**Background**

A group of car-parts plants trims and pierces pressed beams in its own laser cells. Each cell needs a floor-standing six-axis robot arm that carries a fibre laser cutting head. The group runs the arms itself, two shifts a day, and pays for every repair and lost hour. It will take 400 arms a year. This is a middle-priced machine: cost counts, but not ahead of uptime.

**Goals**

- Carry 24 kg, head included, and reach 1,730 mm from the base axis to the wrist centre.
- Turn 180° either way at the base.
- Reach 197, 190 and 210 deg/s on the three main axes, 410 deg/s on the next two and 620 deg/s on the last.
- Hold tool moments of 50 N m on the fourth and fifth axes and 30 N m on the sixth.
- Repeat within ±0.1 mm at the nozzle.
- Bring cooling water, a gap signal and nitrogen at 20 bar to the head, with nothing that can snag on the beam.
- Let the focus be set by 5 mm up or down, and the beam be centred by 1 mm.
- Let one person change the head's protective glass at the cell with one hand tool.
- Keep the axis positions through a power cut and through routine service.

**Constraints**

- At most 330 kg with the head.
- Existing floor plates: four M16 anchors on a 335 mm square, and two 12 mm dowels 260 mm apart on a line 170 mm from the base axis.
- Existing tools: 62 mm spigot, eight M4 on a 56 mm circle, one 4 mm pin.
- Existing controllers: 200 V, 2.0 kVA.
- The fibre hangs from the cell's roof and ends in a QBH plug.
- Cutting dust and spatter: IP54, and IP67 at the wrist.

# The design

**What the arm has to hold up**

The worst pose is the arm stretched out level. A moment of 50 N m lets a 24 kg tool sit 0.21 m from the bend axis.

- Shoulder: the payload gives 24 × 9.81 × (1.58 + 0.21) = 421 N m. With estimated link masses of 56, 27, 19 and 4 kg, the links add about 720 N m. The total is about 1,140 N m.
- Elbow: the same sum gives about 400 N m.
- Swivel: its drive lifts no weight and only turns inertia, about 180 kg m² by estimate.

**Where the lines and the wrist motors go**

I want the last axis to turn more than a full circle each way, so hoses outside the wrist would wind up and catch the beam. I run them through the middle of the roll, bend and twist axes. The M4 screws on the 56 mm circle leave room for a 50 mm bore, and four 6 mm lines pass easily.

The usual place for wrist motors is behind the elbow, driving through nested shafts. Here the roll shaft is already 61 mm across its waist. Two more tubes, each with a 3 mm wall and 5 mm of bearing, bring that to 93 mm, more than the 90 mm bore of the roll bearing. So the bend and twist motors sit in a hump on the forearm and drive by toothed belts. They cost the elbow 1.7 × 9.81 × (0.39 + 0.47) = 14 N m.

**A base that turns past half a turn**

A hollow swivel reducer would pass the harness through its centre, but it needs an offset motor and another gear stage. I put the motor on the axis and loop the harness round the pedestal instead. It lies in two 25 mm spring sleeves that roll on a 77.5 mm radius between acetal tracks.

A fixed stop cannot allow 360°. A 36 mm dog, a 30 mm post and two 20 mm buffers at 218 mm radius use up 28°. So the dog pushes a slide 40 mm either way along a track, and the swivel stops about 2° past half a turn. At peak torque the slide takes 3,000 / 0.218 = 13.8 kN.

The base is grey iron. A ring floor 22 mm thick carries the tilting moment from the pedestal to the foot.

**Shoulder and elbow without a balancer**

Swivel and shoulder each have the same drive: a 2 kW motor and a cycloidal reducer of 141 to 1. The motor gives 11.5 × 141 × 0.8 = 1,297 N m, so the reducer's 1,225 N m is the limit. That is 7% over the estimated 1,140 N m, so a spring balancer with its pivots and wear can go only if the weighed links bear this out. At its 3,000 N m peak the swivel reaches 197 deg/s in 180 × 3.44 / 3,000 = 0.2 s.

The elbow has a 1 kW motor and a smaller reducer of the same ratio, good for 412 N m against about 400. The reducers' own angular-contact bearings carry all three joints.

The lower arm is ductile iron with 9 mm walls. Aluminium has well under half the stiffness, so the same outline would need walls of about 22 mm and would save hardly any weight. The turret is ductile iron too. From the elbow outward, weight costs torque, so the housings are A356 aluminium.

**Roll**

A 400 W motor lies across the rear of the barrel. It drives spiral bevels of 1.7 to 1 and a hollow strain-wave reducer of 50 to 1: 1.27 × 85 × 0.7 = 76 N m, rated at 75. A crossed roller bearing, 90 by 130 mm, carries the forearm. A spacer ground to the measured gap joins reducer and shaft, so neither is strained.

**Bend and twist round an open bore**

The bend belt drives a strain-wave unit of 80 to 1, limited by its own rating to 63 N m. Its bearing locates the wrist; a ball bearing at the other cheek slides on its journal and only steadies it.

Twist needs a ratio between 40, for 30 N m, and 58, for 620 deg/s. A bevel pair at the flange would want further stages. A hypoid pair gives 24 to 1 at once, with its pinion beside the bore. Spur gears and the belt each add 1.5 to 1, which makes 54: 1.27 × 54 × 0.6 = 41 N m, rated at 40. One shim behind the ring gear sets the mesh.

**The cutting head**

Lenses of 75 and 125 mm focal length enlarge by 1.67. Moving the fibre 2 mm therefore moves the focus a good 5.5 mm (2 × 1.67²), and shifting it 0.7 mm sideways moves the spot 1.2 mm. A threaded ring does the first and four screws the second. The protective window lies in a drawer held by one M3 screw, and its seal comes out with it.

**Making 400 a year**

Sand casting suits the eight hollow pieces. Patterns and cores pay at this number, while dies would not. It asks for draft, 3 mm of stock on machined faces, and openings to hold the cores. Flat covers are laser-cut sheet. Belt covers are milled from plate. Shafts, sleeves and most of the head are turned. The spur gears are hobbed and case-hardened, with ground bores and journals; the two seal sleeves are hardened and ground.

Motors, reducers, bevel and hypoid pairs, bearings, seals, belts and lenses are bought. Six axes use only three motor types, which keeps the spares shelf small.

**Harness and hoses**

From the swivel loop the harness climbs the outside of the lower arm in a 36 mm sleeve, with slack at shoulder and elbow, to a box on the roll barrel. The bend and twist motors' leads plug in there and coil two turns round the roll shaft, so they can be changed without pulling the main harness. Water, gas and signal end at a supply unit on the elbow housing; four lines go on through the bore.

**Assembly and service**

The swivel reducer is screwed under the turret and from below to the base. The shoulder drive, lower arm and elbow housing follow. The wrist is shimmed on the bench and then slid into the fork. Belts are tensioned by slotted motor plates, and the harness is drawn in before the covers close.

Each joint has a 5 mm hole on both links for a zeroing gauge. The encoder battery's board has one socket for its cell, so the cell is changed with the controller on, which feeds the encoders meanwhile. Every reducer has plugged grease ports.

**Check against the brief**

- Payload 24 kg: to be tested. The shoulder has 7% in hand, but the elbow needs about 400 of its 412 N m, and that margin is smaller than the error in the estimated masses. Before release the links must be weighed and both sums redone; a joint over its rating needs lighter links, a larger reducer or, at the shoulder, the balancer.
- Reach: met, 150 + 760 + √(200² + 795²) = 1,730 mm.
- Base turn: met, ±180° before the stop.
- Speeds: met by motor speed. The elbow's 210 deg/s needs 4,935 of 5,000 rpm. The others give 197, 190, 410, 410 and 620 deg/s.
- Tool moments: met, with 75, 63 and 40 N m rated.
- Repeatability: to be tested. Tooth play of 0.05 mm at the ring gear's 40 mm radius would be 0.19 mm at the nozzle, 154 mm off the twist axis. So the lapped mesh is shimmed on the bench to 0.03 mm at most, which leaves 0.12 mm there. The two spur meshes, drawn with 0.1 mm of play each, add 0.2 / 15 / 24 × 154 = 0.09 mm. That uses up the whole ±0.1 mm before any other axis counts, so the spur gears must get closer teeth, which the model lacks.
- Nitrogen at 20 bar: met on pressure. A push-in fitting with an M5 stud is rated at 20 bar and would leave no reserve, so the head has an M10 × 1 port with a screwed fitting for 40 bar. The lowest ratings in the line are then the gas valve's and the window seal's 25 bar. The flow at that pressure is to be tested.
- Cooling water and gap signal: both reach the head, by two 6 mm hoses and a cable; the water flow isn't shown and must be measured.
- Nothing to snag: missed at the head. The lines lie inside the forearm and wrist, but beside the head the hoses bow out to about 110 mm from the beam. The hanging fibre also allows less than the wrist's full ranges. Cutting programs must respect both. Angled fittings and clips must hold the hoses as close to the head as their bending radius allows, under a smooth guard that leaves the window drawer, focus ring and centring screws within reach. Each cell's controller gets narrower limits for roll, bend and twist. They are set with the fibre hung and the arm moved slowly through its cutting poses, so that the fibre bends no tighter than its maker allows.
- Focus and centring: met, 5.5 and 1.2 mm.
- Glass change: met, one hexagon key.
- Positions kept: met by the battery, 2 Ah / 0.2 mA = 10,000 hours, as long as its cell is changed with the controller on.
- Mass: met. The budget is 272 kg; my tally of the links is nearer 292 kg, to be weighed. The limit is 330 kg.
- Floor plate, tool pattern and QBH plug: met, with 18 mm holes on a 335 mm square, 12 mm holes 260 mm apart and 170 mm off the axis, and a 62 mm spigot with eight M4 on 56 mm and a 4 mm pin. The head has a QBH coupling for the fibre's plug.
- Supply of 2.0 kVA: to be tested over a cutting cycle. The motors add up to 6.2 kW, so they cannot all pull at once for long.
- IP54 and IP67: to be tested.
- Uptime on two shifts: not shown. The lives of reducers, belts and looped leads must be worked out for a cutting cycle.
- Cost: not costed.

One weak spot remains. The stop buffers take a drive's peak torque, not a full-speed crash. The payload alone, 1.94 m from the swivel axis, then carries ½ × 24 × 6.67² = 534 J, while 14 kN over a whole 20 mm buffer is 280 J. Controller limits and brakes must prevent that, and after such a crash buffer and stop are replaced. Even so, before release the stops of all three main axes must be made to hold the loaded arm at full speed, which on the swivel is ½ × 180 × 3.44² = 1,065 J, plus the energy of the motor's spinning rotor and the drive's push. That may lengthen the base's track. The model doesn't have these changes yet: it still has the weaker stops, and it lacks the closer spur teeth and the angled fittings, clips and guard for the hoses at the head.

design.py (build123d, millimetres) builds the pieces and their assembly, and ends with product, the parts list, where each made piece names the folder of its shop programs. Its other words: bodies: what moves as one, the first standing still; joins: how the copies of a body hold; joints: a tree, each at 0 in the pose drawn; flexible: thin and springy; stops: copies that meet at the end of a range; couples: gears, screws, belts and cables; followers: pushed along until they touch; cables: drawn only; order: each copy with the way it comes from, and how far; show: about six seconds of the product at work; stands: false if it is held, hung or bolted down; mounted: what a wall, door or bench holds; pushed: stays until it is moved on; yearly: how many are made in a year; spec: the ratings, loads, sizes and flows of such a product; drives: what moves each axis; tools: tool points with their payload; tolerances: datums, sizes and fits that matter, by piece. Part 1 of 6:

FILE: design.py
"""Six-axis laser cutting arm: 24 kg payload, 1730 mm reach, hollow wrist, fibre laser head.

Every link has its origin on its own axis, with X forward, Y toward the motor side and Z up
while the lower arm is upright and the forearm level. Round pieces stand on their own Z axis.
Covers, reducer faces and gear cases without an O-ring or gasket are closed with liquid gasket.
"""

import math
from functools import cache
from typing import NamedTuple

from build123d import *


# ---------------------------------------------------------------- axes
SHOULDER = (150, 505)  # forward of the swivel axis, above the floor
ARM_LENGTH = 760
ROLL_HEIGHT = 200
FOREARM_LENGTH = 795
FLANGE_REACH = 100
PASSAGE = 50  # free bore through roll, bend and twist
# The elbow counts against the lower arm. The three main axes meet buffers past their range; only the controller limits the wrist.
RANGE = {"swivel": (-180, 180), "shoulder": (-105, 155), "elbow": (-86, 160), "roll": (-200, 200), "bend": (-150, 150), "twist": (-455, 455)}
OVERRUN = 2  # degrees from the end of a range to its buffer
POSE = {"swivel": 0, "shoulder": -42, "elbow": -51, "roll": 0, "bend": 0, "twist": -11}

# ---------------------------------------------------------------- shop standards
GREY_IRON, DUCTILE_IRON, CAST_ALUMINIUM, ALUMINIUM, COPPER = "cast iron", "ductile iron", "aluminium A356", "aluminium 6061-T6", "copper"
STEEL_SHEET, MILD_STEEL, STAINLESS = "steel DC01", "mild steel S235", "stainless steel 303"
GEAR_STEEL, SHAFT_STEEL, NITRILE, ACETAL = "case-hardening steel 16MnCr5", "alloy steel 42CrMo4", "rubber NBR", "acetal (POM)"
DRAFT = 1.5
STOCK = 3  # left on cast faces that are machined
PLAY = 0.04  # comes off a spigot
TIGHT = 0.01  # goes onto a journal for m5, or comes off it for g5
N7_SEAT, P7_SEAT = 0.018, 0.03  # come off a bearing seat for the middle of its band; a large seat in aluminium is P7, since it opens when warm
PIN_GRIP, CUP_GRIP = 0.02, 0.035  # come off the hole that a pin, or a drawn cup, is pressed into
NIP = 0.5  # stays open beside a bearing ring that screws clamp: more than seat, ring and cover stray together
BACKLASH = 0.05  # comes off each tooth
SHEET, THICK_SHEET = 3, 5
DRILL_POINT, LONG_DRILL_POINT = 140, 118
PITCH = {3: 0.5, 4: 0.7, 5: 0.8, 6: 1, 8: 1.25, 10: 1.5, 12: 1.75, 16: 2}
FINE_PITCH = 1
CLEARANCE = {3: 3.4, 4: 4.5, 5: 5.5, 6: 6.6, 8: 9, 10: 11, 12: 13.5}
CAP_HEAD = {3: (5.5, 2.5), 4: (7, 3), 5: (8.5, 4), 6: (10, 5), 8: (13, 6), 10: (16, 8), 12: (18, 10)}  # ISO 4762: head, key
COUNTERBORE = {3: 6.5, 4: 8, 5: 10, 6: 11, 8: 15, 10: 18, 12: 20}
COUNTERSINK = {3: 6.9}
CENTRE = ((0, 0),)
ON_BASE = (Align.CENTER, Align.CENTER, Align.MIN)


# ---------------------------------------------------------------- sketches
# A side is "+X" ... "-Z". Points on it are (y, z), (x, z) or (x, y), whatever its sign.
# An outline is a string drawn anticlockwise round circles (u, v, r); a negative r is a hollow corner.
def spot(side, level, u=0, v=0):
    return Vector({"X": (level, u, v), "Y": (u, level, v), "Z": (u, v, level)}[side[-1]])


def sign(side):
    return -1 if side[0] == "-" else 1


def seat_plane(side, level, at=(0, 0)):
    """The plane at that level whose normal looks toward the side."""
    return Plane(spot(side, level, *at), x_dir=spot(side, 0, 1, 0), z_dir=spot(side, sign(side)))


def seated(side, level, at=(0, 0), turn=0):
    return seat_plane(side, level, at).location * Rot(0, 0, turn)


def polar(r, angle, centre=(0, 0)):
    return centre[0] + r * math.cos(math.radians(angle)), centre[1] + r * math.sin(math.radians(angle))


def bolt_circle(d, count, start=0, centre=(0, 0)):
    return [polar(d / 2, start + 360 * k / count, centre) for k in range(count)]


def grid(width, height, centre=(0, 0)):
    return [(centre[0] + a * width / 2, centre[1] + b * height / 2) for a, b in ((1, 1), (-1, 1), (-1, -1), (1, -1))]


def rounded(*corners):
    """The outline of an anticlockwise polygon (u, v, corner radius)."""
    circles = []
    for before, (u, v, r), after in zip(corners[-1:] + corners[:-1], corners, corners[1:] + corners[:1]):
        a, b = Vector(before[0] - u, before[1] - v).normalized(), Vector(after[0] - u, after[1] - v).normalized()
        turn = b.cross(a).Z
        centre = Vector(u, v) + (a + b) * (r / abs(turn))
        circles.append((centre.X, centre.Y, math.copysign(r, turn)))
    return circles


def oblong(u0, u1, v0, v1, r):
    return [(u0 + r, v0 + r, r), (u1 - r, v0 + r, r), (u1 - r, v1 - r, r), (u0 + r, v1 - r, r)]


def centred(width, height, r, at=(0, 0)):
    return oblong(at[0] - width / 2, at[0] + width / 2, at[1] - height / 2, at[1] + height / 2, r)


def inset(outline, by):
    return [(u, v, r - by) for u, v, r in outline]


def corner_arcs(outline):
    """Start, middle and end of the arc that the outline makes on each of its circles."""
    normals = []
    for (u, v, r), (u2, v2, r2) in zip(outline, outline[1:] + outline[:1]):
        normals.append(math.degrees(math.atan2(v2 - v, u2 - u) - math.acos((r - r2) / math.hypot(u2 - u, v2 - v))))
    arcs = []
    for (u, v, r), first, last in zip(outline, normals[-1:] + normals[:-1], normals):
        sweep = (last - first) % 360 if r > 0 else -((first - last) % 360)
        arcs.append([polar(r, first + sweep * t, (u, v)) for t in (0, 0.5, 1)])
    return arcs


def contour(side, level, outline):
    if len(outline) == 1:
        return Wire.make_circle(outline[0][2], seat_plane(side[-1], level, outline[0][:2]))
    arcs = [[spot(side, level, *p) for p in arc] for arc in corner_arcs(outline)]
    return Wire([edge for arc, after in zip(arcs, arcs[1:] + arcs[:1]) for edge in (Edge.make_three_point_arc(*arc), Edge.make_line(arc[2], after[0]))])


# ---------------------------------------------------------------- features
def pad(side, outline, start, end, draft=0, edge=0):
    """An outline extruded from start to end, narrowing by its draft, with the far edge rounded."""
    if draft:
        far = inset(outline, abs(end - start) * math.tan(math.radians(draft)))
        solid = Solid.make_loft([contour(side, start, outline), contour(side, end, far)], ruled=True)
    else:
        solid = Solid.extrude(Face(contour(side, start, outline)), spot(side, end - start))
    return solid.fillet(edge, edges_at(solid, side, end)) if edge else solid


def edges_at(shape, side, level):
    way = spot(side, 1)
    return [e for e in shape.edges() if all(abs((e @ t).dot(way) - level) < 1e-3 for t in (0, 0.4, 1))]


def rod(side, d, start, end, at=(0, 0)):
    return Solid.make_cylinder(d / 2, abs(end - start), seat_plane(side[-1], min(start, end), at))


def turned(profile, side="Z", at=(0, 0)):
    """A profile (diameter, level), or (diameter, level, corner radius), revolved about the side's axis."""
    points = [spot(side, p[1], at[0] - p[0] / 2, at[1]) for p in profile]
    face = Face(Wire.make_polygon(points))
    for point, p in zip(points, profile):
        if len(p) > 2:
            face = face.fillet_2d(p[2], [face.vertices().sort_by_distance(point)[0]])
    return Solid.revolve(face, 360, Axis(spot(side, 0, *at), spot(side, 1)))


def flowing(side, rows, section, count=24):
    """A loft along the side's axis. Each row is a level and the sizes of the section there; the rows are joined by curves that never overshoot."""
    rates = [[(q - p) / (b[0] - a[0]) for p, q in zip(a, b)] for a, b in zip(rows, rows[1:])]
    slopes = [rates[0], *([2 * p * q / (p + q) if p * q > 0 else 0 for p, q in zip(a, b)] for a, b in zip(rates, rates[1:])), rates[-1]]
    wires = []
    for i in range(count):
        level = rows[0][0] + (rows[-1][0] - rows[0][0]) * i / (count - 1)
        k = sum(row[0] < level for row in rows[1:-1])
        h = rows[k + 1][0] - rows[k][0]
        t = (level - rows[k][0]) / h
        sizes = [(1 + 2 * t) * (1 - t) ** 2 * a + t * (1 - t) ** 2 * h * p + t * t * (3 - 2 * t) * b + t * t * (t - 1) * h * q
                 for a, b, p, q in zip(rows[k], rows[k + 1], slopes[k], slopes[k + 1])]
        wires.append(contour(side, level, section(*sizes[1:])))
    return Solid.make_loft(wires)


def tooth_outline(module, teeth, backlash=BACKLASH):
    """Involute teeth of 20 degrees, the first on the u axis: for each, (radius, angle) up one flank and down the other."""
    pitch = module * teeth / 2
    base, root, tip = pitch * math.cos(math.radians(20)), pitch - 1.25 * module, pitch + module

    def involute(r):
        pressure = math.acos(min(base / r, 1))
        return math.tan(pressure) - pressure

    def half(r):
        return math.degrees((math.pi * module / 2 - backlash) / (2 * pitch) + involute(pitch) - involute(r))

    foot = max(base, root + 0.2 * module)
    radii = (root, foot, (foot + tip) / 2, tip)
    return [[(r, 360 * k / teeth + way * half(r)) for way in (-1, 1) for r in radii[::-way]] for k in range(int(teeth))]


def toothed_wire(teeth):
    edges = []
    for p, after in zip(teeth, teeth[1:] + teeth[:1]):
        edges += [Edge.make_line(p[0], p[1]), Edge.make_three_point_arc(*p[1:4]), Edge.make_line(p[3], p[4]),
                  Edge.make_three_point_arc(*p[4:7]), Edge.make_line(p[6], p[7]), Edge.make_line(p[7], after[0])]
    return Wire(edges)


def spur_gear(module, teeth, start, end):
    outline = toothed_wire([[(*polar(r, a), start) for r, a in tooth] for tooth in tooth_outline(module, teeth)])
    return Solid.extrude(Face(outline), (0, 0, end - start))


def block(x0, x1, y0, y1, z0, z1):
    return Solid.make_box(x1 - x0, y1 - y0, z1 - z0, Plane((x0, y0, z0)))


def hexagon(across_flats, start, end):
    corners = [(*p, start) for p in bolt_circle(across_flats / math.cos(math.pi / 6), 6)]
    return Solid.extrude(Face(Wire.make_polygon(corners)), (0, 0, end - start))


def chamfered(*corners):
    """A turned profile in which each corner (diameter, level, size) is broken at 45 degrees."""
    profile = []
    for before, corner, after in zip(corners[-1:] + corners[:-1], corners, corners[1:] + corners[:1]):
        if len(corner) == 2:
            profile.append(corner)
            continue
        d, z, size = corner
        for other in (before, after):
            way = Vector((other[0] - d) / 2, other[1] - z).normalized() * size
            profile.append((d + 2 * way.X, z + way.Y))
    return profile


def bush(bore, outside, start, end):
    return [(bore, start), (outside, start), (outside, end), (bore, end)]


def cut(*solids):
    add(list(solids), mode=Mode.SUBTRACT)


def blend(builder, solid, radius, mode=Mode.ADD):
    """Joins a solid to a casting, or scoops it out, with a fillet all along the seam."""
    before = builder.part
    add(solid, mode=mode)
    skins = before.shells()[0], solid.shells()[0]
    fillet([e for e in builder.edges(Select.LAST) if all(skin.distance_to(e @ 0.45) < 1e-3 for skin in skins)], radius)


class Seat(NamedTuple):
    """A round face, bore or recess, cut from a side between its mouth and its floor. A lead-in marks an H7 fit."""
    name: str
    side: str
    d: float
    mouth: float
    floor: float
    at: tuple = CENTRE
    lead_in: float = 0

    def cutters(self):
        inward = -sign(self.side) * self.lead_in
        mouth = [(self.d, self.mouth + inward), (self.d + 2 * self.lead_in, self.mouth)] if self.lead_in else [(self.d, self.mouth)]
        return [turned([(0, self.floor), (self.d, self.floor), *mouth, (0, self.mouth)], self.side, p) for p in self.at]


class Pocket(NamedTuple):
    """A face, window or pocket inside an outline, or so many of them evenly round the side's axis."""
    name: str
    side: str
    outline: list
    mouth: float
    floor: float
    around: int = 1

    def cutters(self):
        first = pad(self.side, self.outline, self.floor, self.mouth)
        return [first.rotate(Axis((0, 0, 0), spot(self.side, 1)), 360 * k / self.around) for k in range(self.around)]


class Flare(NamedTuple):
    """A ramp of 30 degrees round the mouth of a pocket."""
    name: str
    side: str
    outline: list
    mouth: float
    width: float

    angle = 30
    floor = property(lambda self: self.mouth - sign(self.side) * self.width / math.tan(math.radians(self.angle)))

    def cutters(self):
        return [pad(self.side, inset(self.outline, -self.width), self.mouth, self.floor, self.angle)]


class Groove(NamedTuple):
    """A ring-shaped recess round the side's axis."""
    name: str
    side: str
    bore: float
    d: float
    mouth: float
    floor: float
    lead_in: float = 0

    at = CENTRE

    def cutters(self):
        mouth = dict.fromkeys([(self.d, self.mouth - sign(self.side) * self.lead_in), (self.d + 2 * self.lead_in, self.mouth)])
        return [turned([(self.bore, self.floor), (self.d, self.floor), *mouth, (self.bore, self.mouth)], self.side)]


class BackFace(NamedTuple):
    """A face or seat on the far side of a wall, cut through the wall's bore. A pilot is honed to H7."""
    name: str
    side: str
    d: float
    level: float
    bore: float
    at: tuple = (0, 0)
    width: float = 6
    pilot: bool = False

    def cutters(self):
        return [rod(self.side, self.d, self.level, self.level - sign(self.side) * self.width, self.at)]


class Holes(NamedTuple):
    """Holes that are "drilled", "reamed", "flat" bottomed or "tapped" to that depth."""
    name: str
    side: str
    d: float
    mouth: float
    depth: float
    at: tuple = CENTRE
    kind: str = "drilled"
    through: float = 0  # depth of the drill under a tap or reamer, if not the usual one
    tip: float = DRILL_POINT
    fine: float = 0  # pitch, if not coarse

    pitch = property(lambda self: self.fine or PITCH[self.d])

    @property
    def drill(self):
        """Diameter and depth of the drilled hole."""
        if self.kind == "tapped":
            return round(self.d - self.pitch, 1), self.through or self.depth + 3 * self.pitch
        return (round(self.d - 0.2, 1), self.through or self.depth + 1) if self.kind == "reamed" else (self.d, self.depth)

    def cutters(self):
        core, deep = self.drill
        point = 0 if self.kind == "flat" else core / 2 / math.tan(math.radians(self.tip / 2))
        steps = dict.fromkeys([(0, 0), (self.d, 0), (self.d, self.depth), (core, self.depth), (core, deep), (0, deep + point)])
        return [turned([(d, self.mouth - sign(self.side) * z) for d, z in steps], self.side, p) for p in self.at]

    def threads(self):
        floor = self.mouth - sign(self.side) * self.depth
        return [{"male": False, "d": self.d, "pitch": self.pitch, "from": list(spot(self.side, self.mouth, *p)), "to": list(spot(self.side, floor, *p))} for p in self.at]


class Screws(NamedTuple):
    """A pattern of ISO 4762 screws put in from a side: the heads bear at one level, the thread begins at another."""
    size: int
    length: int
    side: str
    head: float
    face: float
    at: list

    standard = "ISO4762"

    def clear(self, name):
        return Holes(name, self.side, CLEARANCE[self.size], self.head, abs(self.head - self.face) + 1, self.at)

    def sunk(self, name, surface):
        return Holes(name, self.side, COUNTERBORE[self.size], surface, abs(surface - self.head), self.at, "flat")

    def tapped(self, name="screws", through=0):
        depth = math.ceil(self.length - abs(self.head - self.face) + 2 * PITCH[self.size])
        return Holes(name, self.side, self.size, self.face, depth, self.at, "tapped", through)

    def bores(self):
        """Clearance holes as outlines, for sheet."""
        return [[(*p, CLEARANCE[self.size] / 2)] for p in self.at]

    def on(self, link):
        return [link * seated(self.side, self.head, p) * make_cap_screw(self.size, self.length) for p in self.at]


class FlushScrews(Screws):
    """ISO 10642 screws, whose heads end at the level."""
    standard = "ISO10642"

    def on(self, link):
        return [link * seated(self.side, self.head, p) * make_flush_screw(self.size, self.length) for p in self.at]


def machine(features):
    """Cuts a list of features, one side at a time."""
    for side in dict.fromkeys(f.side for f in features):
        cut(*[solid for f in features if f.side == side for solid in f.cutters()])


def plate(side, level, outline, openings, thickness=SHEET):
    """A flat sheet that lies on the level and stands out toward the side."""
    with BuildPart() as sheet:
        add(pad(side, outline, level, level + sign(side) * thickness))
        cut(*[pad(side, opening, level - 2 * thickness, level + 2 * thickness) for opening in openings])
    return sheet.part


def round_piece(profile, features=()):
    """A revolved profile, less its holes and pockets."""
    with BuildPart() as piece:
        add(turned(profile))
        machine(features)
    return piece.part


# ---------------------------------------------------------------- bought drives
class Motor(NamedTuple):
    """An AC servo motor: flange face on z = 0, shaft along +z; winding, brake and encoder lie behind it in that order."""
    name: str
    square: float
    pilot: float
    pilot_height: float
    screw_circle: float
    screw: int
    screw_length: int
    flange: float
    shaft: float
    shaft_length: float
    key: float
    rotor: float
    winding_end: float
    brake_end: float
    length: float
    encoder: float
    grams: int

    across_corners = property(lambda self: self.screw_circle + 2.5 * self.screw)

    @property
    def screws(self):
        return Screws(self.screw, self.screw_length, "-Z", -self.flange, 0, bolt_circle(self.screw_circle, 4, 45))

    def mount(self, name, side, level, at=(0, 0), turn=45):
        """The tapped holes that it stands on."""
        return self.screws.tapped(name)._replace(side=side, mouth=level, at=bolt_circle(self.screw_circle, 4, turn, at))


MAIN_MOTOR = Motor("AC servo motor 130 mm, 200 V, 2 kW, 11.5 N m, to 5000 rpm, with 24 V brake 20 N m and absolute encoder",
                   square=130, pilot=110, pilot_height=5, screw_circle=145, screw=8, screw_length=25, flange=12, shaft=22, shaft_length=40, key=6,
                   rotor=74, winding_end=140, brake_end=164, length=190, encoder=88, grams=10500)
ELBOW_MOTOR = MAIN_MOTOR._replace(name="AC servo motor 130 mm, 200 V, 1 kW, 5.4 N m, to 5000 rpm, with 24 V brake 10 N m and absolute encoder",
                                  winding_end=60, brake_end=82, length=109, grams=6000)
WRIST_MOTOR = Motor("AC servo motor 60 mm, 200 V, 400 W, 1.27 N m, to 6000 rpm, with 24 V brake 1.5 N m and absolute encoder",
                    square=60, pilot=50, pilot_height=3, screw_circle=70, screw=4, screw_length=16, flange=7, shaft=14, shaft_length=24, key=5,
                    rotor=32, winding_end=72, brake_end=102, length=124, encoder=54, grams=1700)


class Cycloid(NamedTuple):
    """A two-stage cycloidal reducer: the case seats on z = 0, the output looks along +z. Its sizes go with the module"""
    name: str
    module: float
    case_screw: tuple  # size, length, count
    carrier_screw: tuple  # size, length, grip
    motor_gap: float  # from the motor's flange to the case's seat

    outside = property(lambda self: 162 * self.module)
    pilot = property(lambda self: 124 * self.module)
    pilot_depth = property(lambda self: 16 * self.module)
    flange = property(lambda self: 14 * self.module)
    body = property(lambda self: 136 * self.module)
    body_end = property(lambda self: 34 * self.module)
    carrier = property(lambda self: 110 * self.module)
    output = property(lambda self: 38 * self.module)
    o_ring = property(lambda self: 128 * self.module)
    cranks = property(lambda self: bolt_circle((SUN_TEETH + PLANET_TEETH) * self.module, 3, 90))

    @property
    def case_screws(self):
        size, length, count = self.case_screw
        return Screws(size, length, "+Z", self.flange, 0, bolt_circle(150 * self.module, count, 180 / count))

    @property
    def carrier_screws(self):
        size, length, grip = self.carrier_screw
        at = [polar(r * self.module, group + turn) for group in (30, 150, 270) for r, turn in ((45, -19), (45, 0), (45, 19), (30, 0))]
        return Screws(size, length, "+Z", self.output + grip, self.output, at)

    def case_mount(self, name, side, level, at=(0, 0), through=0):
        holes = self.case_screws.tapped(name, through)
        return holes._replace(side=side, mouth=level, at=[(at[0] + u, at[1] + v) for u, v in holes.at])

    def carrier_mount(self, name, side, level, at=(0, 0), flip=1):
        holes = self.carrier_screws.clear(name)
        return holes._replace(side=side, mouth=level, at=[(at[0] + u, at[1] + flip * v) for u, v in holes.at])


SUN_TEETH, PLANET_TEETH, RING_PINS = 12, 42, 40
CYCLOID_RATIO = 1 + RING_PINS * PLANET_TEETH / SUN_TEETH
MAIN_REDUCER = Cycloid("cycloidal reducer, two-stage, size 125, 141 to 1, 1225 N m, with angular contact main bearings and supported input gear", 1.5, (10, 35, 12), (12, 40, 22), 50)
ELBOW_REDUCER = Cycloid("cycloidal reducer, two-stage, size 42, 141 to 1, 412 N m, with angular contact main bearings and supported input gear", 1, (6, 25, 16), (8, 30, 18), 107)
CORD, MOTOR_O_RING = 2.5, 115  # O-rings round the pilots of motors and reducers
GREASE_PLUG = 10  # M10 x 1, for plugs to DIN 906 and 908
WRIST_PLUG, ZERO_PIN = 6, 5


def grease_port(name, side, mouth, at, through, tip=DRILL_POINT):
    return Holes(name, side, GREASE_PLUG, mouth, 12, [at], "tapped", through, tip, FINE_PITCH)


def wrist_grease_port(name, side, mouth, at, through):
    return Holes(name, side, WRIST_PLUG, mouth, 9, [at], "tapped", through)


def zero_hole(side, mouth, at, depth=6):
    """Every joint has one on each of its links; at zero a gauge enters both"""
    return Holes("zero hole", side, ZERO_PIN, mouth, depth, [at], "reamed", depth, LONG_DRILL_POINT)


def o_ring_groove(bore):
    """In a face at z = 0."""
    return turned(bush(bore - 1, bore + 2 * CORD + 1, -0.8 * CORD, 0.8 * CORD))


def make_motor_seal(motor):
    return make_lip_seal(Ring(motor.shaft, motor.shaft + 14, motor.pilot_height))


def make_motor_housing(motor):
    half, corner = motor.square / 2, motor.screw_circle / 2 / math.sqrt(2)
    notch = half - corner + 1.1 * motor.screw
    with BuildPart() as housing:
        with BuildSketch():
            Rectangle(motor.square, motor.square)
        extrude(amount=-motor.flange)
        with BuildSketch(Plane.XY.offset(-motor.flange)) as shell:
            Rectangle(motor.square, motor.square)
            with GridLocations(motor.square, motor.square, 2, 2):  # room for screws and key
                RectangleRounded(2 * notch, 2 * notch, motor.screw, mode=Mode.SUBTRACT)
            with PolarLocations(half, 4), GridLocations(0, motor.square / 4, 1, 2):  # cooling grooves
                Rectangle(motor.square / 16, motor.square / 10, mode=Mode.SUBTRACT)
        extrude(shell.sketch, motor.flange - motor.winding_end)
        add(rod("Z", motor.across_corners, -motor.length, 0), mode=Mode.INTERSECT)
        add(rod("Z", motor.pilot - PLAY, 0, motor.pilot_height))
        cut(turned([(0, 9), (motor.shaft + 14, 9), (motor.shaft + 14, 0), (motor.shaft + 1, 0), (motor.shaft + 1, -1), (2 * motor.shaft, -1), (2 * motor.shaft, -motor.flange),
                    (0.82 * motor.square, -motor.flange), (0.82 * motor.square, -motor.winding_end), (0, -motor.winding_end)]))
        machine([motor.screws.clear("screws")])
        if motor.square > 100:
            cut(o_ring_groove(MOTOR_O_RING))
    return housing.part


def make_motor_stator(motor):
    outside, front, back = 0.82 * motor.square, -motor.flange - 1, 1 - motor.winding_end
    return round_piece([(motor.rotor + 6, front), (outside - 5, front), (outside, front - 4), (outside, back + 4), (outside - 5, back),
                        (motor.rotor + 6, back), (motor.rotor + 1, back + 4), (motor.rotor + 1, front - 4)])


def brake_disc_level(motor):
    return 6 - motor.brake_end


def make_motor_rotor(motor):
    """Keyed shaft, magnets, brake disc and code disc."""
    with BuildPart() as rotor:
        add(turned(chamfered((0, motor.shaft_length), (motor.shaft, motor.shaft_length, 0.5), (motor.shaft, -motor.brake_end - 6), (0, -motor.brake_end - 6))))
        add(rod("Z", motor.rotor, -motor.flange - 5, 5 - motor.winding_end))
        add(rod("Z", motor.encoder - 12, brake_disc_level(motor), brake_disc_level(motor) - 2))
        add(rod("Z", motor.encoder - 20, -motor.brake_end - 6, -motor.brake_end - 7))
        add(block(0, motor.shaft / 2 + 0.4 * motor.key, -motor.key / 2, motor.key / 2, motor.pilot_height + 3, 0.7 * motor.shaft_length))
    return rotor.part


def keyway(motor, start, end):
    return block(0, motor.shaft / 2 + 0.4 * motor.key + 0.3, -motor.key / 2, motor.key / 2, start, end)


def make_motor_bearing(motor):
    """Both rings and the balls as one"""
    return round_piece(bush(motor.shaft + 0.1, 2 * motor.shaft, 0, motor.flange - 1))


def make_motor_brake(motor):
    front, disc = -motor.winding_end, brake_disc_level(motor)
    seat, outside, bore = front - motor.flange + 1, 0.9 * motor.square, motor.shaft + 1
    with BuildPart() as brake:
        add(turned([(2 * motor.shaft, front), (outside, front), (outside, -motor.brake_end, 2), (bore, -motor.brake_end), (bore, disc - 2.2), (motor.encoder - 10, disc - 2.2),
                    (motor.encoder - 10, disc + 0.2), (bore, disc + 0.2), (bore, seat), (2 * motor.shaft, seat)]))
        if motor.square > 100:  # power and brake socket, with its plug
            add(pad("Y", centred(36, 20, 3, (0, front - 11)), 50, 68))
            add(turned([(0, 68), (19, 68), (19, 72), (28, 72), (28, 90), (20, 92), (20, 104), (0, 104)], "Y", (0, front - 11)))
    return brake.part


def make_motor_encoder(motor):
    front, back = -motor.brake_end, -motor.length
    with BuildPart() as encoder:
        add(turned([(motor.encoder - 10, front), (motor.encoder, front), (motor.encoder - 2, back, 4), (0, back), (0, back + 4), (motor.encoder - 16, back + 4),
                    (motor.encoder - 16, front - 11), (motor.encoder - 10, front - 11)]))
        if motor.square > 100:  # encoder socket, with its plug
            add(turned([(0, 41), (20, 41), (20, 62), (14, 64), (14, 76), (0, 76)], "Y", (0, back + 15)))
        else:  # one plug for all leads
            add(pad("Z", centred(22, 16, 2, (0, 10)), back + 1, back - 9))
    return encoder.part


def make_motor_encoder_board(motor):
    """With its read head over the code disc, and its chip and socket behind."""
    seat = -motor.brake_end - 11
    with BuildPart() as board:
        add(rod("Z", motor.encoder - 10, seat, seat + 1.6))
        add([block(motor.encoder / 2 - 17, motor.encoder / 2 - 10, -4, 4, seat + 1.6, seat + 3.4), block(-12, 0, -6, 6, seat - 1.5, seat), block(6, 12, -7, 7, seat - 5, seat)])
    return board.part


def power_plug(motor):
    return (0, 104, -motor.winding_end - 11) if motor.square > 100 else (0, 18, -motor.length - 5)


def encoder_plug(motor):
    return 0, 76, 15 - motor.length


PIN_CIRCLE, PIN_SIZE, DISC_LEVELS, DISC_WIDTH = 112, 4.6, (-2.6, 6.2), 8.4  # in modules, as is the cranks' throw of 1
INPUT_SHANK, INPUT_BEARING, INPUT_BEARING_LEVELS = 14, 28, (18, 25)  # in modules
SHAFT_END_ROOM = 2  # between the motor's shaft and the floor of the input gear's bore


def in_modules(reducer, profile):
    return [(d * reducer.module, z * reducer.module) for d, z in profile]


def make_cycloid_case(reducer):
    m = reducer.module
    outside = chamfered((116 * m, -reducer.pilot_depth), (reducer.pilot - PLAY, -reducer.pilot_depth, 1), (reducer.pilot - PLAY, 0), (reducer.outside, 0),
                        (reducer.outside, reducer.flange, 1), (reducer.body, reducer.flange), (reducer.body, reducer.body_end, 1), (124 * m, reducer.body_end))
    inside = in_modules(reducer, [(124, 27), (116, 27), (116, 16), (PIN_CIRCLE, 16), (PIN_CIRCLE, -4), (116, -4)])
    with BuildPart() as case:
        add(turned(outside + inside))
        add([rod("Z", PIN_SIZE * m, -2.8 * m, 14.8 * m, p) for p in bolt_circle(PIN_CIRCLE * m, RING_PINS)])
        machine([reducer.case_screws.clear("case screws")])
        cut(o_ring_groove(reducer.o_ring))
    return case.part


def make_cycloid_carrier(reducer):
    m = reducer.module
    with BuildPart() as carrier:
        add(turned(in_modules(reducer, [(27, -16), (106, -16), (106, -14), (101, -14), (101, -3), (27, -3)])))
        add([rod("Z", 20 * m, -3 * m, 15 * m, p) for p in bolt_circle(70 * m, 3, 30)])
        add(turned([*in_modules(reducer, [(16, 38), (16, 15), (101, 15), (101, 26)]), (reducer.carrier - PLAY, 26 * m), (reducer.carrier - PLAY, reducer.output)]))
        cut(*[rod("Z", (PLANET_TEETH + 3.5) * m, 29 * m, 39 * m, p) for p in reducer.cranks], *[rod("Z", 12 * m + 0.1, -17 * m, 30 * m, p) for p in reducer.cranks])
        cut(rod("Z", INPUT_BEARING * m, *(z * m for z in INPUT_BEARING_LEVELS)))
        machine([reducer.carrier_screws.tapped()])
    return carrier.part


def make_cycloid_disc(reducer):
    m, points = reducer.module, []
    for k in range(10 * (RING_PINS - 1)):
        t = 360 * k / (10 * (RING_PINS - 1))
        pin = Vector(polar(PIN_CIRCLE / 2 * m, t))
        throw = Vector(polar(m, RING_PINS * t))
        points.append(pin - throw - (pin - throw * RING_PINS).normalized() * (PIN_SIZE / 2 * m + 0.12))
    with BuildPart() as disc:
        extrude(Face(Wire([Edge.make_spline(points, periodic=True)])), DISC_WIDTH * m / 2, both=True)
        with Locations(*reducer.cranks):
            Hole(10 * m + 0.05)
        with PolarLocations(35 * m, 3, 30):
            Hole(11.5 * m)
        Hole(14 * m)
    return disc.part


def make_cycloid_crankshaft(reducer):
    m = reducer.module
    with BuildPart() as crank:
        add(rod("Z", 12 * m, -15 * m, 30 * m))
        add([rod("Z", 20 * m, z * m, (z + DISC_WIDTH) * m, (way * m, 0)) for z, way in zip(DISC_LEVELS, (1, -1))])  # throws with their needle bearings
        add(spur_gear(m, PLANET_TEETH, 30 * m, 36 * m))
    return crank.part


def make_cycloid_input_gear(reducer):
    """Its own bearing locates it in the carrier both ways, and the motor's keyed shaft plugs into it."""
    m, face = reducer.module, -reducer.motor_gap
    tip = face + MAIN_MOTOR.shaft_length + SHAFT_END_ROOM
    with BuildPart() as gear:
        add(turned(chamfered((MAIN_MOTOR.shaft, face + 7, 0.5), (36, face + 7), (36, tip + 6), (INPUT_SHANK * m, tip + 14), (INPUT_SHANK * m, 29.5 * m), (0, 29.5 * m), (0, tip), (MAIN_MOTOR.shaft, tip))))
        add([rod("Z", 15.6 * m, z * m, (z + way) * m) for z, way in zip(INPUT_BEARING_LEVELS, (-2, 1))])
        add(spur_gear(m, SUN_TEETH, 29.5 * m, 36.5 * m))
        cut(keyway(MAIN_MOTOR, face, tip - 5))
    return gear.part


def make_cycloid_input_bearing(reducer):
    """Open, so that the grease passes. Both rings and the balls as one"""
    m, (start, end) = reducer.module, INPUT_BEARING_LEVELS
    return round_piece(bush(INPUT_SHANK * m + 0.1, INPUT_BEARING * m, start * m + 0.05, end * m - 0.05))


def make_cycloid_main_bearing(reducer):
    """Both rings and the balls as one"""
    return round_piece(bush(101 * reducer.module + 0.1, 116 * reducer.module, 0.05, 10 * reducer.module - 0.05))


# ---------------------------------------------------------------- standard parts
class Ring(NamedTuple):
    """A bearing or a seal; one side lies on z = 0."""
    bore: float
    outside: float
    width: float

    def __str__(self):
        return f"{self.bore:g} x {self.outside:g} x {self.width:g}"


def make_outer_ring(bearing):
    pitch, roller, middle = (bearing.bore + bearing.outside) / 2, (bearing.outside - bearing.bore) / 9, bearing.width / 2
    return round_piece(chamfered((pitch + roller, 0), (bearing.outside, 0, 0.3), (bearing.outside, bearing.width, 0.3), (pitch + roller, bearing.width),
                                 (pitch + roller, middle + roller / 2 + 0.05), (pitch + 2 * roller + 0.1, middle), (pitch + roller, middle - roller / 2 - 0.05)))


def make_inner_ring(bearing):
    """The row of balls or rollers is a ridge on this ring"""
    pitch, roller, middle = (bearing.bore + bearing.outside) / 2, (bearing.outside - bearing.bore) / 9, bearing.width / 2
    return round_piece(chamfered((bearing.bore, 0, 0.3), (pitch - roller, 0), (pitch - roller, middle - roller), (pitch, middle - roller), (pitch + 2 * roller, middle),
                                 (pitch, middle + roller), (pitch - roller, middle + roller), (pitch - roller, bearing.width), (bearing.bore, bearing.width, 0.3)))


def make_lip_seal(seal):
    """The lip is drawn free, smaller than its shaft."""
    room = seal.outside - seal.bore
    section = [(0.2, 0), (1, 0), (1, 1), (0.75, 1), (0.75, 0.3), (0.35, 0.3), (0.35, 0.92), (0.2, 0.92), (-0.1, 0.8), (-0.1, 0.64), (0.2, 0.3)]
    return round_piece([(seal.bore + a * room, b * seal.width) for a, b in section])


def make_ring(ring):
    return round_piece(bush(ring.bore, ring.outside, 0, ring.width))


@cache
def make_cap_screw(size, length):
    head, key = CAP_HEAD[size]
    with BuildPart() as screw:
        add(turned(chamfered((0, -length), (size, -length), (size, 0), (head, 0), (head, size, size / 10), (0, size))))
        cut(hexagon(key, size / 2, size))
    return screw.part


@cache
def make_flush_screw(size, length):
    head = 2.24 * size
    with BuildPart() as screw:
        add(turned([(0, -length), (size, -length), (size, (size - head) / 2), (head, 0), (0, 0)]))
        cut(hexagon(2 * size / 3, -0.4 * size, 0))
    return screw.part


def make_set_screw(size, length):
    with BuildPart() as screw:
        add(rod("Z", size, -length, 0))
        cut(hexagon(size / 2, -length / 2, 0))
    return screw.part


def make_dowel(d, length):
    return round_piece(chamfered((0, 0), (d, 0, d / 10), (d, length, d / 10), (0, length)))


def make_grease_plug():
    with BuildPart() as plug:
        add(turned([(0, -8), (GREASE_PLUG, -8), (GREASE_PLUG, 0), (14, 0), (14, 3), (0, 3)]))
        cut(hexagon(5, -2, 3))
    return plug.part


def make_grommet(grommet):
    """For a wall from z = 0 to its width."""
    bore, hole, wall = grommet
    return round_piece([(bore, -2), (hole + 5, -2, 1), (hole + 5, 0), (hole, 0), (hole, wall), (hole + 5, wall), (hole + 5, wall + 2, 1), (bore, wall + 2)])


def make_sealing_bush(size):
    """Pushed into a hole whose mouth is at z = 0."""
    bore, hole, depth = size
    return round_piece([(bore, -depth), (hole, -depth), (hole + 0.4, 0), (hole + 4, 0), (hole + 4, 1.5), (bore, 1.5)])


def make_gland_grommet(grommet, ways):
    """For two thick and two thin lines."""
    with BuildPart() as gland:
        add(make_grommet(grommet))
        cut(*[rod("Z", d, -5, 10, p) for d, p in zip((THICK_LINE, THIN_LINE, THIN_LINE, THICK_LINE), ways)])
    return gland.part


THICK_LINE, THIN_LINE = 8, 6
# A drive's peak torque presses a buffer with 14 kN at most, 14 MPa. A crash at full speed crushes it, and it is replaced
BUFFER_WIDTH, BUFFER_HEIGHT, BUFFER_LENGTH = 40, 26, 20
BUFFER_SCREW = Screws(6, 12, "+Z", 4, 0, CENTRE)


def buffer_threads(length, level):
    return [BUFFER_SCREW.tapped("buffer screw")._replace(side=side, mouth=sign(side) * length / 2, at=[(0, level)]) for side in ("+X", "-X")]


def make_stop_buffer():
    """The steel plate in its back is not drawn"""
    half = BUFFER_WIDTH / 2
    with BuildPart() as buffer:
        add(pad("Y", rounded((-half, 0, 1), (half, 0, 1), (half, BUFFER_LENGTH, 6.5), (-half, BUFFER_LENGTH, 6.5)), -BUFFER_HEIGHT / 2, BUFFER_HEIGHT / 2))
        machine([BUFFER_SCREW.sunk("screw", BUFFER_LENGTH), BUFFER_SCREW.clear("screw")])
    return buffer.part


# ---------------------------------------------------------------- base
FOOT, FOOT_HEIGHT = 375, 25
ANCHORS, ANCHOR_HOLE = grid(335, 335), 18
LOCATING_HOLES = [(-130, -170), (130, -170)]
DATUM_REACH, DATUM_WIDTH = 200, 60
DRUM, DRUM_WALL = 392, 10
SWIVEL_SEAT = 215  # the reducer's case under the turret
PEDESTAL_TOP = SWIVEL_SEAT - MAIN_REDUCER.output
PEDESTAL_CEILING = PEDESTAL_TOP - MAIN_REDUCER.carrier_screw[2]
DRUM_TOP = PEDESTAL_TOP + 4
REAR_BOX_WIDTH, REAR_BOX_HEIGHT, REAR_FACE = 292, 140, -312
GASKET, PLATE_BACK = 1.2, REAR_FACE - 1  # free, and as squeezed
PLATE_FACE = PLATE_BACK - SHEET
REAR_OPENING = oblong(-126, 126, 18, 122, 12)
JUNCTION_BOX, JUNCTION_TOP = oblong(-312, -254, -70, 125, 9), 206
JUNCTION_SEAT = REAR_BOX_HEIGHT + 2
JUNCTION_HOLE = (-280, -30)
FOOT_RELIEF, FOOT_RELIEF_DEPTH, FOOT_ARCH = 350, 5, 180
RING_FLOOR = 27  # this floor takes the arm's whole tilting moment from the pedestal to the foot
REAR_STRIP = oblong(REAR_FACE - 22, REAR_FACE, -165, 165, 10.5)
BASE_DRAINS = Holes("drain and clamping holes", "-Z", 6.6, FOOT_RELIEF_DEPTH, RING_FLOOR - FOOT_RELIEF_DEPTH + 2, bolt_circle(310, 8))
# The foot's relief drains through the arch. The rear box drains at its lowest floor, into a channel that opens to both sides
DRAIN_AT, DRAIN_WIDTH, DRAIN_DEPTH = -275, 14, 4
DRAIN_CUTS = [Pocket("drain channel", "-Z", centred(DRAIN_WIDTH, REAR_BOX_WIDTH + 20, 6.5, (DRAIN_AT, 0)), 0, DRAIN_DEPTH),
              Holes("rear box drains", "-Z", BASE_DRAINS.d, DRAIN_DEPTH, 14, [(DRAIN_AT, y) for y in (-90, 0, 90)])]
CONNECTOR_PLATE_SCREWS = Screws(5, 12, "-X", PLATE_FACE, REAR_FACE, [(y, z) for y in (-134, -10, 134) for z in (10, 130)])
JUNCTION_SCREWS = Screws(5, 70, "+Z", JUNCTION_TOP - 2, JUNCTION_SEAT, grid(38, 175, (-283, 27.5)))
TERMINAL_SCREWS = Screws(4, 12, "+Z", JUNCTION_SEAT + 5, JUNCTION_SEAT, [(-283, 5), (-283, 95)])
EARTH_SCREW = Screws(5, 8, "+Z", JUNCTION_SEAT + 1, JUNCTION_SEAT, [(-265, 30)])
DUST_SEAL, DUST_GAP = Ring(368, 384, 10), 8  # free, and as squeezed
GREASE_TUBE_LEVEL = 88
SLEEVE, CLIP_SPAN = 36, 54
# Round the pedestal the harness runs in two spring sleeves side by side, one with the power leads, one with signals, water and gas. Their loop rolls on more than
# three diameters, and springs against an acetal track on the base's floor and another under the turret; a clip grips each end
LOOP_SLEEVE, LOOP_RADIUS, LOOP_ROOF, LOOP_TRACK_THICKNESS = 25, 151, 213, 3
LOOP_CLIP_ANGLE, LOOP_BEND_ANGLE, LOOP_TRACK_ANGLE, LOOP_TRACK_SWEEP, LOOP_TRACK_WIDTH = 151, 52, 49, 178, 40
LOOP_CLIP_SCREWS = FlushScrews(3, 8, "+Z", LOOP_TRACK_THICKNESS, 0, grid(22, 36, (LOOP_RADIUS, 0)))
LOOP_TRACK_SCREWS = LOOP_CLIP_SCREWS._replace(at=[polar(LOOP_RADIUS, a) for a in (-81, 0, 81)])


def loop_threads(side, level):
    at = [polar(math.hypot(u, v), angle + math.degrees(math.atan2(v, u))) for pattern, angle in ((LOOP_CLIP_SCREWS, LOOP_CLIP_ANGLE), (LOOP_TRACK_SCREWS, LOOP_TRACK_ANGLE)) for u, v in pattern.at]
    return LOOP_CLIP_SCREWS.tapped("loop clip and track screws")._replace(side=side, mouth=level, at=at)


LOOP_FLOOR_THREADS, LOOP_ROOF_THREADS = loop_threads("+Z", RING_FLOOR), loop_threads("-Z", LOOP_ROOF)
# The turret's dog pushes a slide along a track in the rear box's roof, so that the swivel stops only past half a turn each way
SLIDE_AT, SLIDE_LENGTH, SLIDE_TRAVEL, SLIDE_PLAY, SLIDE_NOSE, SLIDE_HEIGHT = -218, 110, 40, 0.4, (30, 18), 50
TRACK_COVER_THICKNESS, DOG_END = 8, 153
TRACK_DEPTH = BUFFER_HEIGHT + 1
TRACK_FLOOR, SLIDE_FOOT = JUNCTION_SEAT - TRACK_DEPTH, TRACK_DEPTH - SLIDE_PLAY
TRACK = centred(BUFFER_WIDTH + 2 * SLIDE_PLAY, SLIDE_LENGTH + 2 * (BUFFER_LENGTH + SLIDE_TRAVEL), 6.5, (SLIDE_AT, 0))
TRACK_BOSS, TRACK_COVER = oblong(-255, -140, -140, 140, 9), oblong(-252, -196, -134, 134, 5)
TRACK_SCREWS = Screws(6, 20, "+Z", JUNCTION_SEAT + TRACK_COVER_THICKNESS, JUNCTION_SEAT, [*[(-245, y) for y in (-90, -45, -22, 0, 22, 45, 90)], (-205, -126), (-205, 126)])
TRACK_COVER_HOLES, TRACK_COVER_SLOT = TRACK_SCREWS.clear("screws"), centred(SLIDE_NOSE[1] + 2, SLIDE_NOSE[0] + 2 * (BUFFER_LENGTH + SLIDE_TRAVEL), 3, (SLIDE_AT, 0))
SWIVEL_ZERO = (0, 158)
BASE_CUTS = [
    Pocket("mounting face", "-Z", oblong(-400, 280, -260, 260, 45), -STOCK, 0),
    Pocket("arch between the front and rear feet", "-Z", centred(FOOT_ARCH, 2 * DATUM_REACH + 30, 10.5), 0, DRAIN_DEPTH),
    *DRAIN_CUTS,
    Seat("carrier screw face", "-Z", 160, PEDESTAL_CEILING - 12, PEDESTAL_CEILING),
    MAIN_REDUCER.carrier_mount("carrier screws", "-Z", PEDESTAL_CEILING, flip=-1),
    grease_port("grease outlet", "-Z", PEDESTAL_CEILING, (0, 0), 27),
    Holes("anchor holes", "-Z", ANCHOR_HOLE, 0, FOOT_HEIGHT + 1, ANCHORS),
    Holes("locating holes", "-Z", 12, 0, FOOT_HEIGHT + 1, LOCATING_HOLES, "reamed"),
    Seat("drum and pedestal top", "+Z", DRUM + 50, DRUM_TOP + STOCK, DRUM_TOP),
    Seat("carrier pilot", "+Z", MAIN_REDUCER.carrier, DRUM_TOP, PEDESTAL_TOP, lead_in=1),
    Pocket("junction box seat", "+Z", inset(JUNCTION_BOX, -14), JUNCTION_SEAT + STOCK, JUNCTION_SEAT),
    Pocket("track cover seat", "+Z", oblong(-270, -195, -150, 150, 11), JUNCTION_SEAT + 10, JUNCTION_SEAT),
    Pocket("stop track", "+Z", TRACK, JUNCTION_SEAT, TRACK_FLOOR),
    TRACK_SCREWS.tapped("track cover screws"),
    zero_hole("+X", 193, SWIVEL_ZERO),
    Holes("brake lead hole", "+Z", 22, JUNCTION_SEAT, 16, [JUNCTION_HOLE]),
    JUNCTION_SCREWS.tapped("junction box screws"),
    TERMINAL_SCREWS.tapped("terminal strip screws", 14),
    EARTH_SCREW.tapped("earth screw", 14),
    Pocket("lower half of the rear face", "-Z", REAR_STRIP, 0, REAR_BOX_HEIGHT / 2 + 1),
    Pocket("upper half of the rear face", "+Z", REAR_STRIP, JUNCTION_SEAT + STOCK, REAR_BOX_HEIGHT / 2),
    CONNECTOR_PLATE_SCREWS.tapped("connector plate screws"),
    Pocket("front datum pad", "-Z", oblong(DATUM_REACH, DATUM_REACH + 22, -60, 60, 10.5), 0, FOOT_HEIGHT + 2),
    Pocket("side datum pad", "-Z", oblong(-60, 60, DATUM_REACH, DATUM_REACH + 22, 10.5), 0, FOOT_HEIGHT + 2),
]


def base_skin():
    half, reach = DATUM_WIDTH / 2, DATUM_REACH + STOCK
    with BuildPart() as skin:
        add(pad("Z", [(0, 0, DRUM / 2)], -STOCK, DRUM_TOP + STOCK, 1.1))
        blend(skin, pad("Z", oblong(REAR_FACE - STOCK - 3, 0, -REAR_BOX_WIDTH / 2, REAR_BOX_WIDTH / 2, 8), -STOCK, REAR_BOX_HEIGHT, 1.1, 4), 10)
        add(pad("Z", centred(FOOT, FOOT, 20), -STOCK, FOOT_HEIGHT, DRAFT, 3))
        add(pad("Z", oblong(150, reach, -half, half, 4), -STOCK, FOOT_HEIGHT - 2, DRAFT))
        add(pad("Z", oblong(-half, half, 150, reach, 4), -STOCK, FOOT_HEIGHT - 2, DRAFT))
        add(pad("Z", inset(JUNCTION_BOX, -2), REAR_BOX_HEIGHT - 6, JUNCTION_SEAT + STOCK, 5))
        add(pad("Z", oblong(-262, -195, -135, 135, 6), REAR_BOX_HEIGHT - 6, JUNCTION_SEAT + STOCK, 3))  # under the track's cover
    return skin.part


def base_rooms():
    """The ring in which the harness loops, with the rear box, and the hollow under the pedestal"""
    inside = DRUM - 2 * DRUM_WALL
    with BuildPart() as rooms:
        add(pad("X", oblong(-134, 134, 15, 130, 8), REAR_FACE + 18, -110))
        add(pad("X", REAR_OPENING, REAR_FACE - 20, REAR_FACE + 20))
        cut(pad("Z", TRACK_BOSS, REAR_BOX_HEIGHT, TRACK_FLOOR - 7, edge=5))
        add(turned([(226, RING_FLOOR), (inside, RING_FLOOR, 8), (inside - 6, DRUM_TOP + 10), (184, DRUM_TOP + 10), (190, 128)]))
        cut(turned([(0, 0), (DRUM + 80, 0), (DRUM, RING_FLOOR), (237, RING_FLOOR, 14), (195, 128), (189, DRUM_TOP + 10), (0, DRUM_TOP + 10)]))
        add(turned([(0, -10), (FOOT_RELIEF, -10), (FOOT_RELIEF - 4, FOOT_RELIEF_DEPTH, 3), (220, FOOT_RELIEF_DEPTH, 5), (166, PEDESTAL_CEILING - STOCK, 5), (0, PEDESTAL_CEILING - STOCK)]))
        add(rod("X", 24, -120, -80, (0, GREASE_TUBE_LEVEL)))
    return rooms.part


def make_base():
    with BuildPart() as base:
        add(base_skin())
        cut(base_rooms())
        machine([BASE_DRAINS, LOOP_FLOOR_THREADS, *BASE_CUTS])
    return base.part


MAIN_SOCKETS = {"power": ((55, 62), 88), "encoder": ((111, 64), 68)}  # place, height
USER_SOCKET, AIR_INLET, GREASE_OUTLET = (-2, 50), (5, 102), (-115, 111)
USER_SOCKET_SIZE, AIR_THREAD, AIR_PORT, GREASE_THREAD = 30, 20, 16.662, 14  # the air port is Rc 3/8
SERVICE_COVER = rounded((-124, 20, 4), (-28, 20, 4), (-28, 76, 4), (-82, 76, 8), (-82, 99, 4), (-142, 99, 4), (-142, 36, 4))
SERVICE_OPENING = rounded((-123, 24, 4), (-39, 24, 4), (-39, 72, 4), (-87, 72, 4), (-87, 95, 4), (-123, 95, 4))
COVER_GASKET, COVER_SEAT = 2, PLATE_FACE - 1.6  # free, and as squeezed
SERVICE_SCREWS = Screws(3, 8, "-X", COVER_SEAT - SHEET, PLATE_FACE, [(-33, 26), (-33, 70), (-135, 92), (-135, 42)])
BLANK_COVER_AT = (-47, 102)
BLANK_OPENING = centred(34, 30, 3, BLANK_COVER_AT)
BLANK_SCREWS = Screws(3, 8, "-X", COVER_SEAT - SHEET, PLATE_FACE, grid(48, 30, BLANK_COVER_AT))
LINE_GROMMET, LINE_WAYS = Ring(0, 24, SHEET), bolt_circle(13, 4, 45)  # gap signal, water and gas enter through the blank cover
BOARD, BOARD_THICKNESS, BOARD_AT, BOARD_HOLES, STANDOFF = (76, 42), 1.6, (-80.5, 48), grid(66, 32), 8

BOARD_SOCKETS = [(-22.5, 6), (12.5, 6)]  # for the cell, and for the feed to the encoders
BOARD_POSTS = [(BOARD_AT[0] + u, BOARD_AT[1] + v) for u, v in BOARD_HOLES]
BOARD_SCREWS = Screws(3, 6, "+X", COVER_SEAT + STANDOFF + BOARD_THICKNESS, COVER_SEAT + STANDOFF, BOARD_POSTS)
BATTERY_AT = (-105, 83)
BATTERY_SCREWS = Screws(3, 5, "+X", COVER_SEAT + 2, COVER_SEAT, [(BATTERY_AT[0] + u, BATTERY_AT[1]) for u in (-13, 13)])
MAIN_SOCKET_SCREWS = Screws(3, 8, "-X", PLATE_FACE - 5, PLATE_FACE, [p for at, height in MAIN_SOCKETS.values() for p in grid(20, height - 10, at)])
USER_SOCKET_SCREWS = Screws(3, 6, "+Z", 3, 0, grid(29, 29))
CONNECTOR_PLATE = oblong(-REAR_BOX_WIDTH / 2 + 3, REAR_BOX_WIDTH / 2 - 3, 2, REAR_BOX_HEIGHT - 2, 5)
CONNECTOR_PLATE_OPENINGS = [*CONNECTOR_PLATE_SCREWS.bores(), SERVICE_OPENING, BLANK_OPENING,
                            *[centred(28, height - 22, 2, at) for at, height in MAIN_SOCKETS.values()],
                            [(*USER_SOCKET, USER_SOCKET_SIZE / 2 + 0.3)], [(*AIR_INLET, AIR_THREAD / 2 + 0.3)], [(*GREASE_OUTLET, GREASE_THREAD / 2 + 0.3)]]


def sheet_threads(name, side, size, level, at, thickness=SHEET):
    return Holes(name, side, size, level, thickness + 1.5, at, "tapped")


CONNECTOR_PLATE_THREADS = [sheet_threads("sockets and covers", "-X", 3, PLATE_FACE, MAIN_SOCKET_SCREWS.at + SERVICE_SCREWS.at + BLANK_SCREWS.at),
                           sheet_threads("user socket", "-X", 3, PLATE_FACE, [(USER_SOCKET[0] + u, USER_SOCKET[1] + v) for u, v in USER_SOCKET_SCREWS.at])]
SERVICE_COVER_THREADS = [sheet_threads("board and battery", "+X", 3, COVER_SEAT, BOARD_POSTS + BATTERY_SCREWS.at)]
GASKET_OPENINGS = [REAR_OPENING, *CONNECTOR_PLATE_SCREWS.bores(), *[[(*p, 2.5)] for p in SERVICE_SCREWS.at[2:]]]
BLANK_COVER = centred(60, 42, 4, BLANK_COVER_AT)
BLANK_COVER_OPENINGS = [*BLANK_SCREWS.bores(), [(*BLANK_COVER_AT, LINE_GROMMET.outside / 2)]]
JUNCTION_BOX_CUTS = [
    Pocket("room", "-Z", oblong(-308, -258, -52, 107, 11), JUNCTION_SEAT, JUNCTION_TOP - 4),
    JUNCTION_SCREWS.sunk("screws", JUNCTION_TOP),
    JUNCTION_SCREWS.clear("screws"),
]


def make_connector_plate():
    with BuildPart() as sheet:
        add(plate("-X", PLATE_BACK, CONNECTOR_PLATE, CONNECTOR_PLATE_OPENINGS))
        machine(CONNECTOR_PLATE_THREADS)
    return sheet.part


def make_connector_plate_gasket():
    return plate("-X", REAR_FACE, CONNECTOR_PLATE, GASKET_OPENINGS, GASKET)


def make_service_cover():
    with BuildPart() as sheet:
        add(plate("-X", COVER_SEAT, SERVICE_COVER, SERVICE_SCREWS.bores()))
        machine(SERVICE_COVER_THREADS)
    return sheet.part


def make_blank_cover():
    return plate("-X", COVER_SEAT, BLANK_COVER, BLANK_COVER_OPENINGS)


def make_service_cover_gasket():
    return plate("-X", PLATE_FACE, SERVICE_COVER, [SERVICE_OPENING, *SERVICE_SCREWS.bores()], COVER_GASKET)


def make_blank_cover_gasket():
    return plate("-X", PLATE_FACE, BLANK_COVER, [BLANK_OPENING, *BLANK_SCREWS.bores()], COVER_GASKET)


STOP_SLIDE, STOP_SLIDE_NOSE = centred(SLIDE_LENGTH, BUFFER_WIDTH, 1), centred(*SLIDE_NOSE, 3)
STOP_SLIDE_THREADS = buffer_threads(SLIDE_LENGTH, TRACK_DEPTH / 2)


def make_stop_slide():
    with BuildPart() as slide:
        add([pad("Z", STOP_SLIDE, 0, SLIDE_FOOT), pad("Z", STOP_SLIDE_NOSE, SLIDE_FOOT, SLIDE_HEIGHT)])
        machine(STOP_SLIDE_THREADS)
    return slide.part


def make_track_cover():
    with BuildPart() as cover:
        add(plate("+Z", JUNCTION_SEAT, TRACK_COVER, [TRACK_COVER_SLOT], TRACK_COVER_THICKNESS))
        machine([TRACK_COVER_HOLES])
    return cover.part


def loop_track_outline():
    inner, outer, end = LOOP_RADIUS - LOOP_TRACK_WIDTH / 2, LOOP_RADIUS + LOOP_TRACK_WIDTH / 2, LOOP_TRACK_SWEEP / 2 - 1
    return [(*polar(outer - 2.9, -end), 3), (0, 0, outer), (*polar(outer - 2.9, end), 3), (*polar(inner + 3.1, end), 3), (0, 0, -inner), (*polar(inner + 3.1, -end), 3)]


def make_loop_track():
    with BuildPart() as track:
        add(pad("Z", loop_track_outline(), 0, LOOP_TRACK_THICKNESS))
        with Locations(*[(*p, LOOP_TRACK_THICKNESS) for p in LOOP_TRACK_SCREWS.at]):
            CounterSinkHole(CLEARANCE[LOOP_TRACK_SCREWS.size] / 2, COUNTERSINK[LOOP_TRACK_SCREWS.size] / 2, counter_sink_angle=90)
    return track.part


def make_loop_clip():
    """A foot with a band round both sleeves, which run along Y. The band's lock is left off"""
    r = LOOP_SLEEVE / 2
    sleeves = [(LOOP_RADIUS + way * r, LOOP_TRACK_THICKNESS + r, r) for way in (-1, 1)]
    with BuildPart() as clip:
        add([pad("Z", centred(LOOP_TRACK_WIDTH, 48, 4, (LOOP_RADIUS, 0)), 0, LOOP_TRACK_THICKNESS), pad("Y", inset(sleeves, -1.5), -10, 10)])
        cut(pad("Y", sleeves, -11, 11))
        with Locations(*[(*p, LOOP_TRACK_THICKNESS) for p in LOOP_CLIP_SCREWS.at]):
            CounterSinkHole(CLEARANCE[LOOP_CLIP_SCREWS.size] / 2, COUNTERSINK[LOOP_CLIP_SCREWS.size] / 2, counter_sink_angle=90)
    return clip.part


def make_junction_box():
    with BuildPart() as box:
        add(pad("Z", JUNCTION_BOX, JUNCTION_SEAT, JUNCTION_TOP))
        machine(JUNCTION_BOX_CUTS)
    return box.part


def make_main_socket(height):
    """A rectangular bulkhead housing with its insert and the studs of its latch."""
    with BuildPart() as socket:
        add(pad("Z", centred(40, height, 8), 0, 5))
        add(pad("Z", centred(34, height - 19, 4), 5, 22))
        add(pad("Z", centred(27, height - 23, 2), -22, 0))
        add(rod("X", 7, -23, 23, (0, 13)))
        cut(pad("Z", centred(28, height - 25, 2), 10, 22))
        with Locations((0, 0, 10)), GridLocations(8, 8, 3, int(height / 12)):
            Cylinder(1.2, 8, align=ON_BASE)
        with GridLocations(20, height - 10, 2, 2):
            Hole(CLEARANCE[MAIN_SOCKET_SCREWS.size] / 2)
    return socket.part


def make_user_socket():
    with BuildPart() as socket:
        add(pad("Z", centred(38, 38, 4), 0, 3))
        add(turned([(0, -14), (USER_SOCKET_SIZE, -14), (USER_SOCKET_SIZE, 9), (34, 9), (34, 22, 2), (0, 22)]))
        machine([USER_SOCKET_SCREWS.clear("screws")])
    return socket.part


def make_union(stud, port):
    """A bulkhead union: a threaded port outside, a push-in socket for 8 mm tube inside."""
    with BuildPart() as union:
        add(hexagon(round(1.2 * stud), 0, 14))
        add(turned([(0, 0), (stud, 0), (stud, -12), (12.5, -12), (12.5, -20), (0, -20)]))
        cut(turned([(0, 14), (port, 14), (port, 3), (8, 0), (8, -20), (0, -20)]))
    return union.part


def make_union_nut(stud):
    with BuildPart() as nut:
        add(hexagon(round(1.2 * stud), 0, 6))
        Hole(stud / 2)
    return nut.part


def make_grease_fitting():
    with BuildPart() as fitting:
        add([rod("Z", GREASE_PLUG, -8, 0), hexagon(14, 0, 8), rod("Z", 14, 8, 20)])
        cut(rod("Z", 6, -8, 20))
    return fitting.part


def make_earth_lug():
    with BuildPart() as lug:
        add([pad("Z", [(0, 0, 5), (0, -10, 2)], 0, 1), rod("Y", 5, -15, -8, (0, 2.6))])
        Hole(CLEARANCE[EARTH_SCREW.size] / 2)
    return lug.part


def make_standoff():
    with BuildPart() as post:
        add(hexagon(5.5, 0, STANDOFF))
        add(rod("Z", 3, -SHEET, 0))
        cut(rod("Z", 3, 2, STANDOFF))
    return post.part


def make_battery_board():
    with BuildPart() as board:
        Box(*BOARD, BOARD_THICKNESS, align=ON_BASE)
        with Locations(*BOARD_HOLES):
            Hole(1.6)
    return board.part


def make_battery():
    with BuildPart() as pack:
        add(pad("Z", centred(34, 20, 3), 0, 2))
        add(pad("Z", centred(18, 18, 6), 2, 56, edge=2))
        with GridLocations(26, 0, 2, 1):
            Hole(CLEARANCE[3] / 2)
    return pack.part


def make_terminal_strip():
    with BuildPart() as strip:
        Box(22, 102, 5, align=ON_BASE)
        Box(22, 78, 18, align=ON_BASE)
        with Locations((0, 0, 10)), GridLocations(0, 9.5, 1, 8):
            Box(22, 7.5, 8, align=ON_BASE, mode=Mode.SUBTRACT)
        with GridLocations(0, 90, 1, 2):
            Hole(CLEARANCE[4] / 2)
    return strip.part


# ---------------------------------------------------------------- turret
BRIM, BRIM_UNDERSIDE, BRIM_EDGE, HUB_TOP, DECK = 458, 168, 185, 224, 280
SWIVEL_MOTOR_FACE = SWIVEL_SEAT + MAIN_REDUCER.motor_gap
EAR, EAR_FACE, SHOULDER_SEAT = 264, -108, -80
SHOULDER_MOTOR_FACE = SHOULDER_SEAT + MAIN_REDUCER.motor_gap
DECK_OUTLINE = [(-70, -112, 30), (88, -112, 30), (125, -20, 50), (88, 107, 30), (-70, 107, 30)]
PYLON_SIDE, PYLON_WALL, WEB_BACK, MOTOR_WELL = -92, 12, -68, MAIN_MOTOR.across_corners + 4
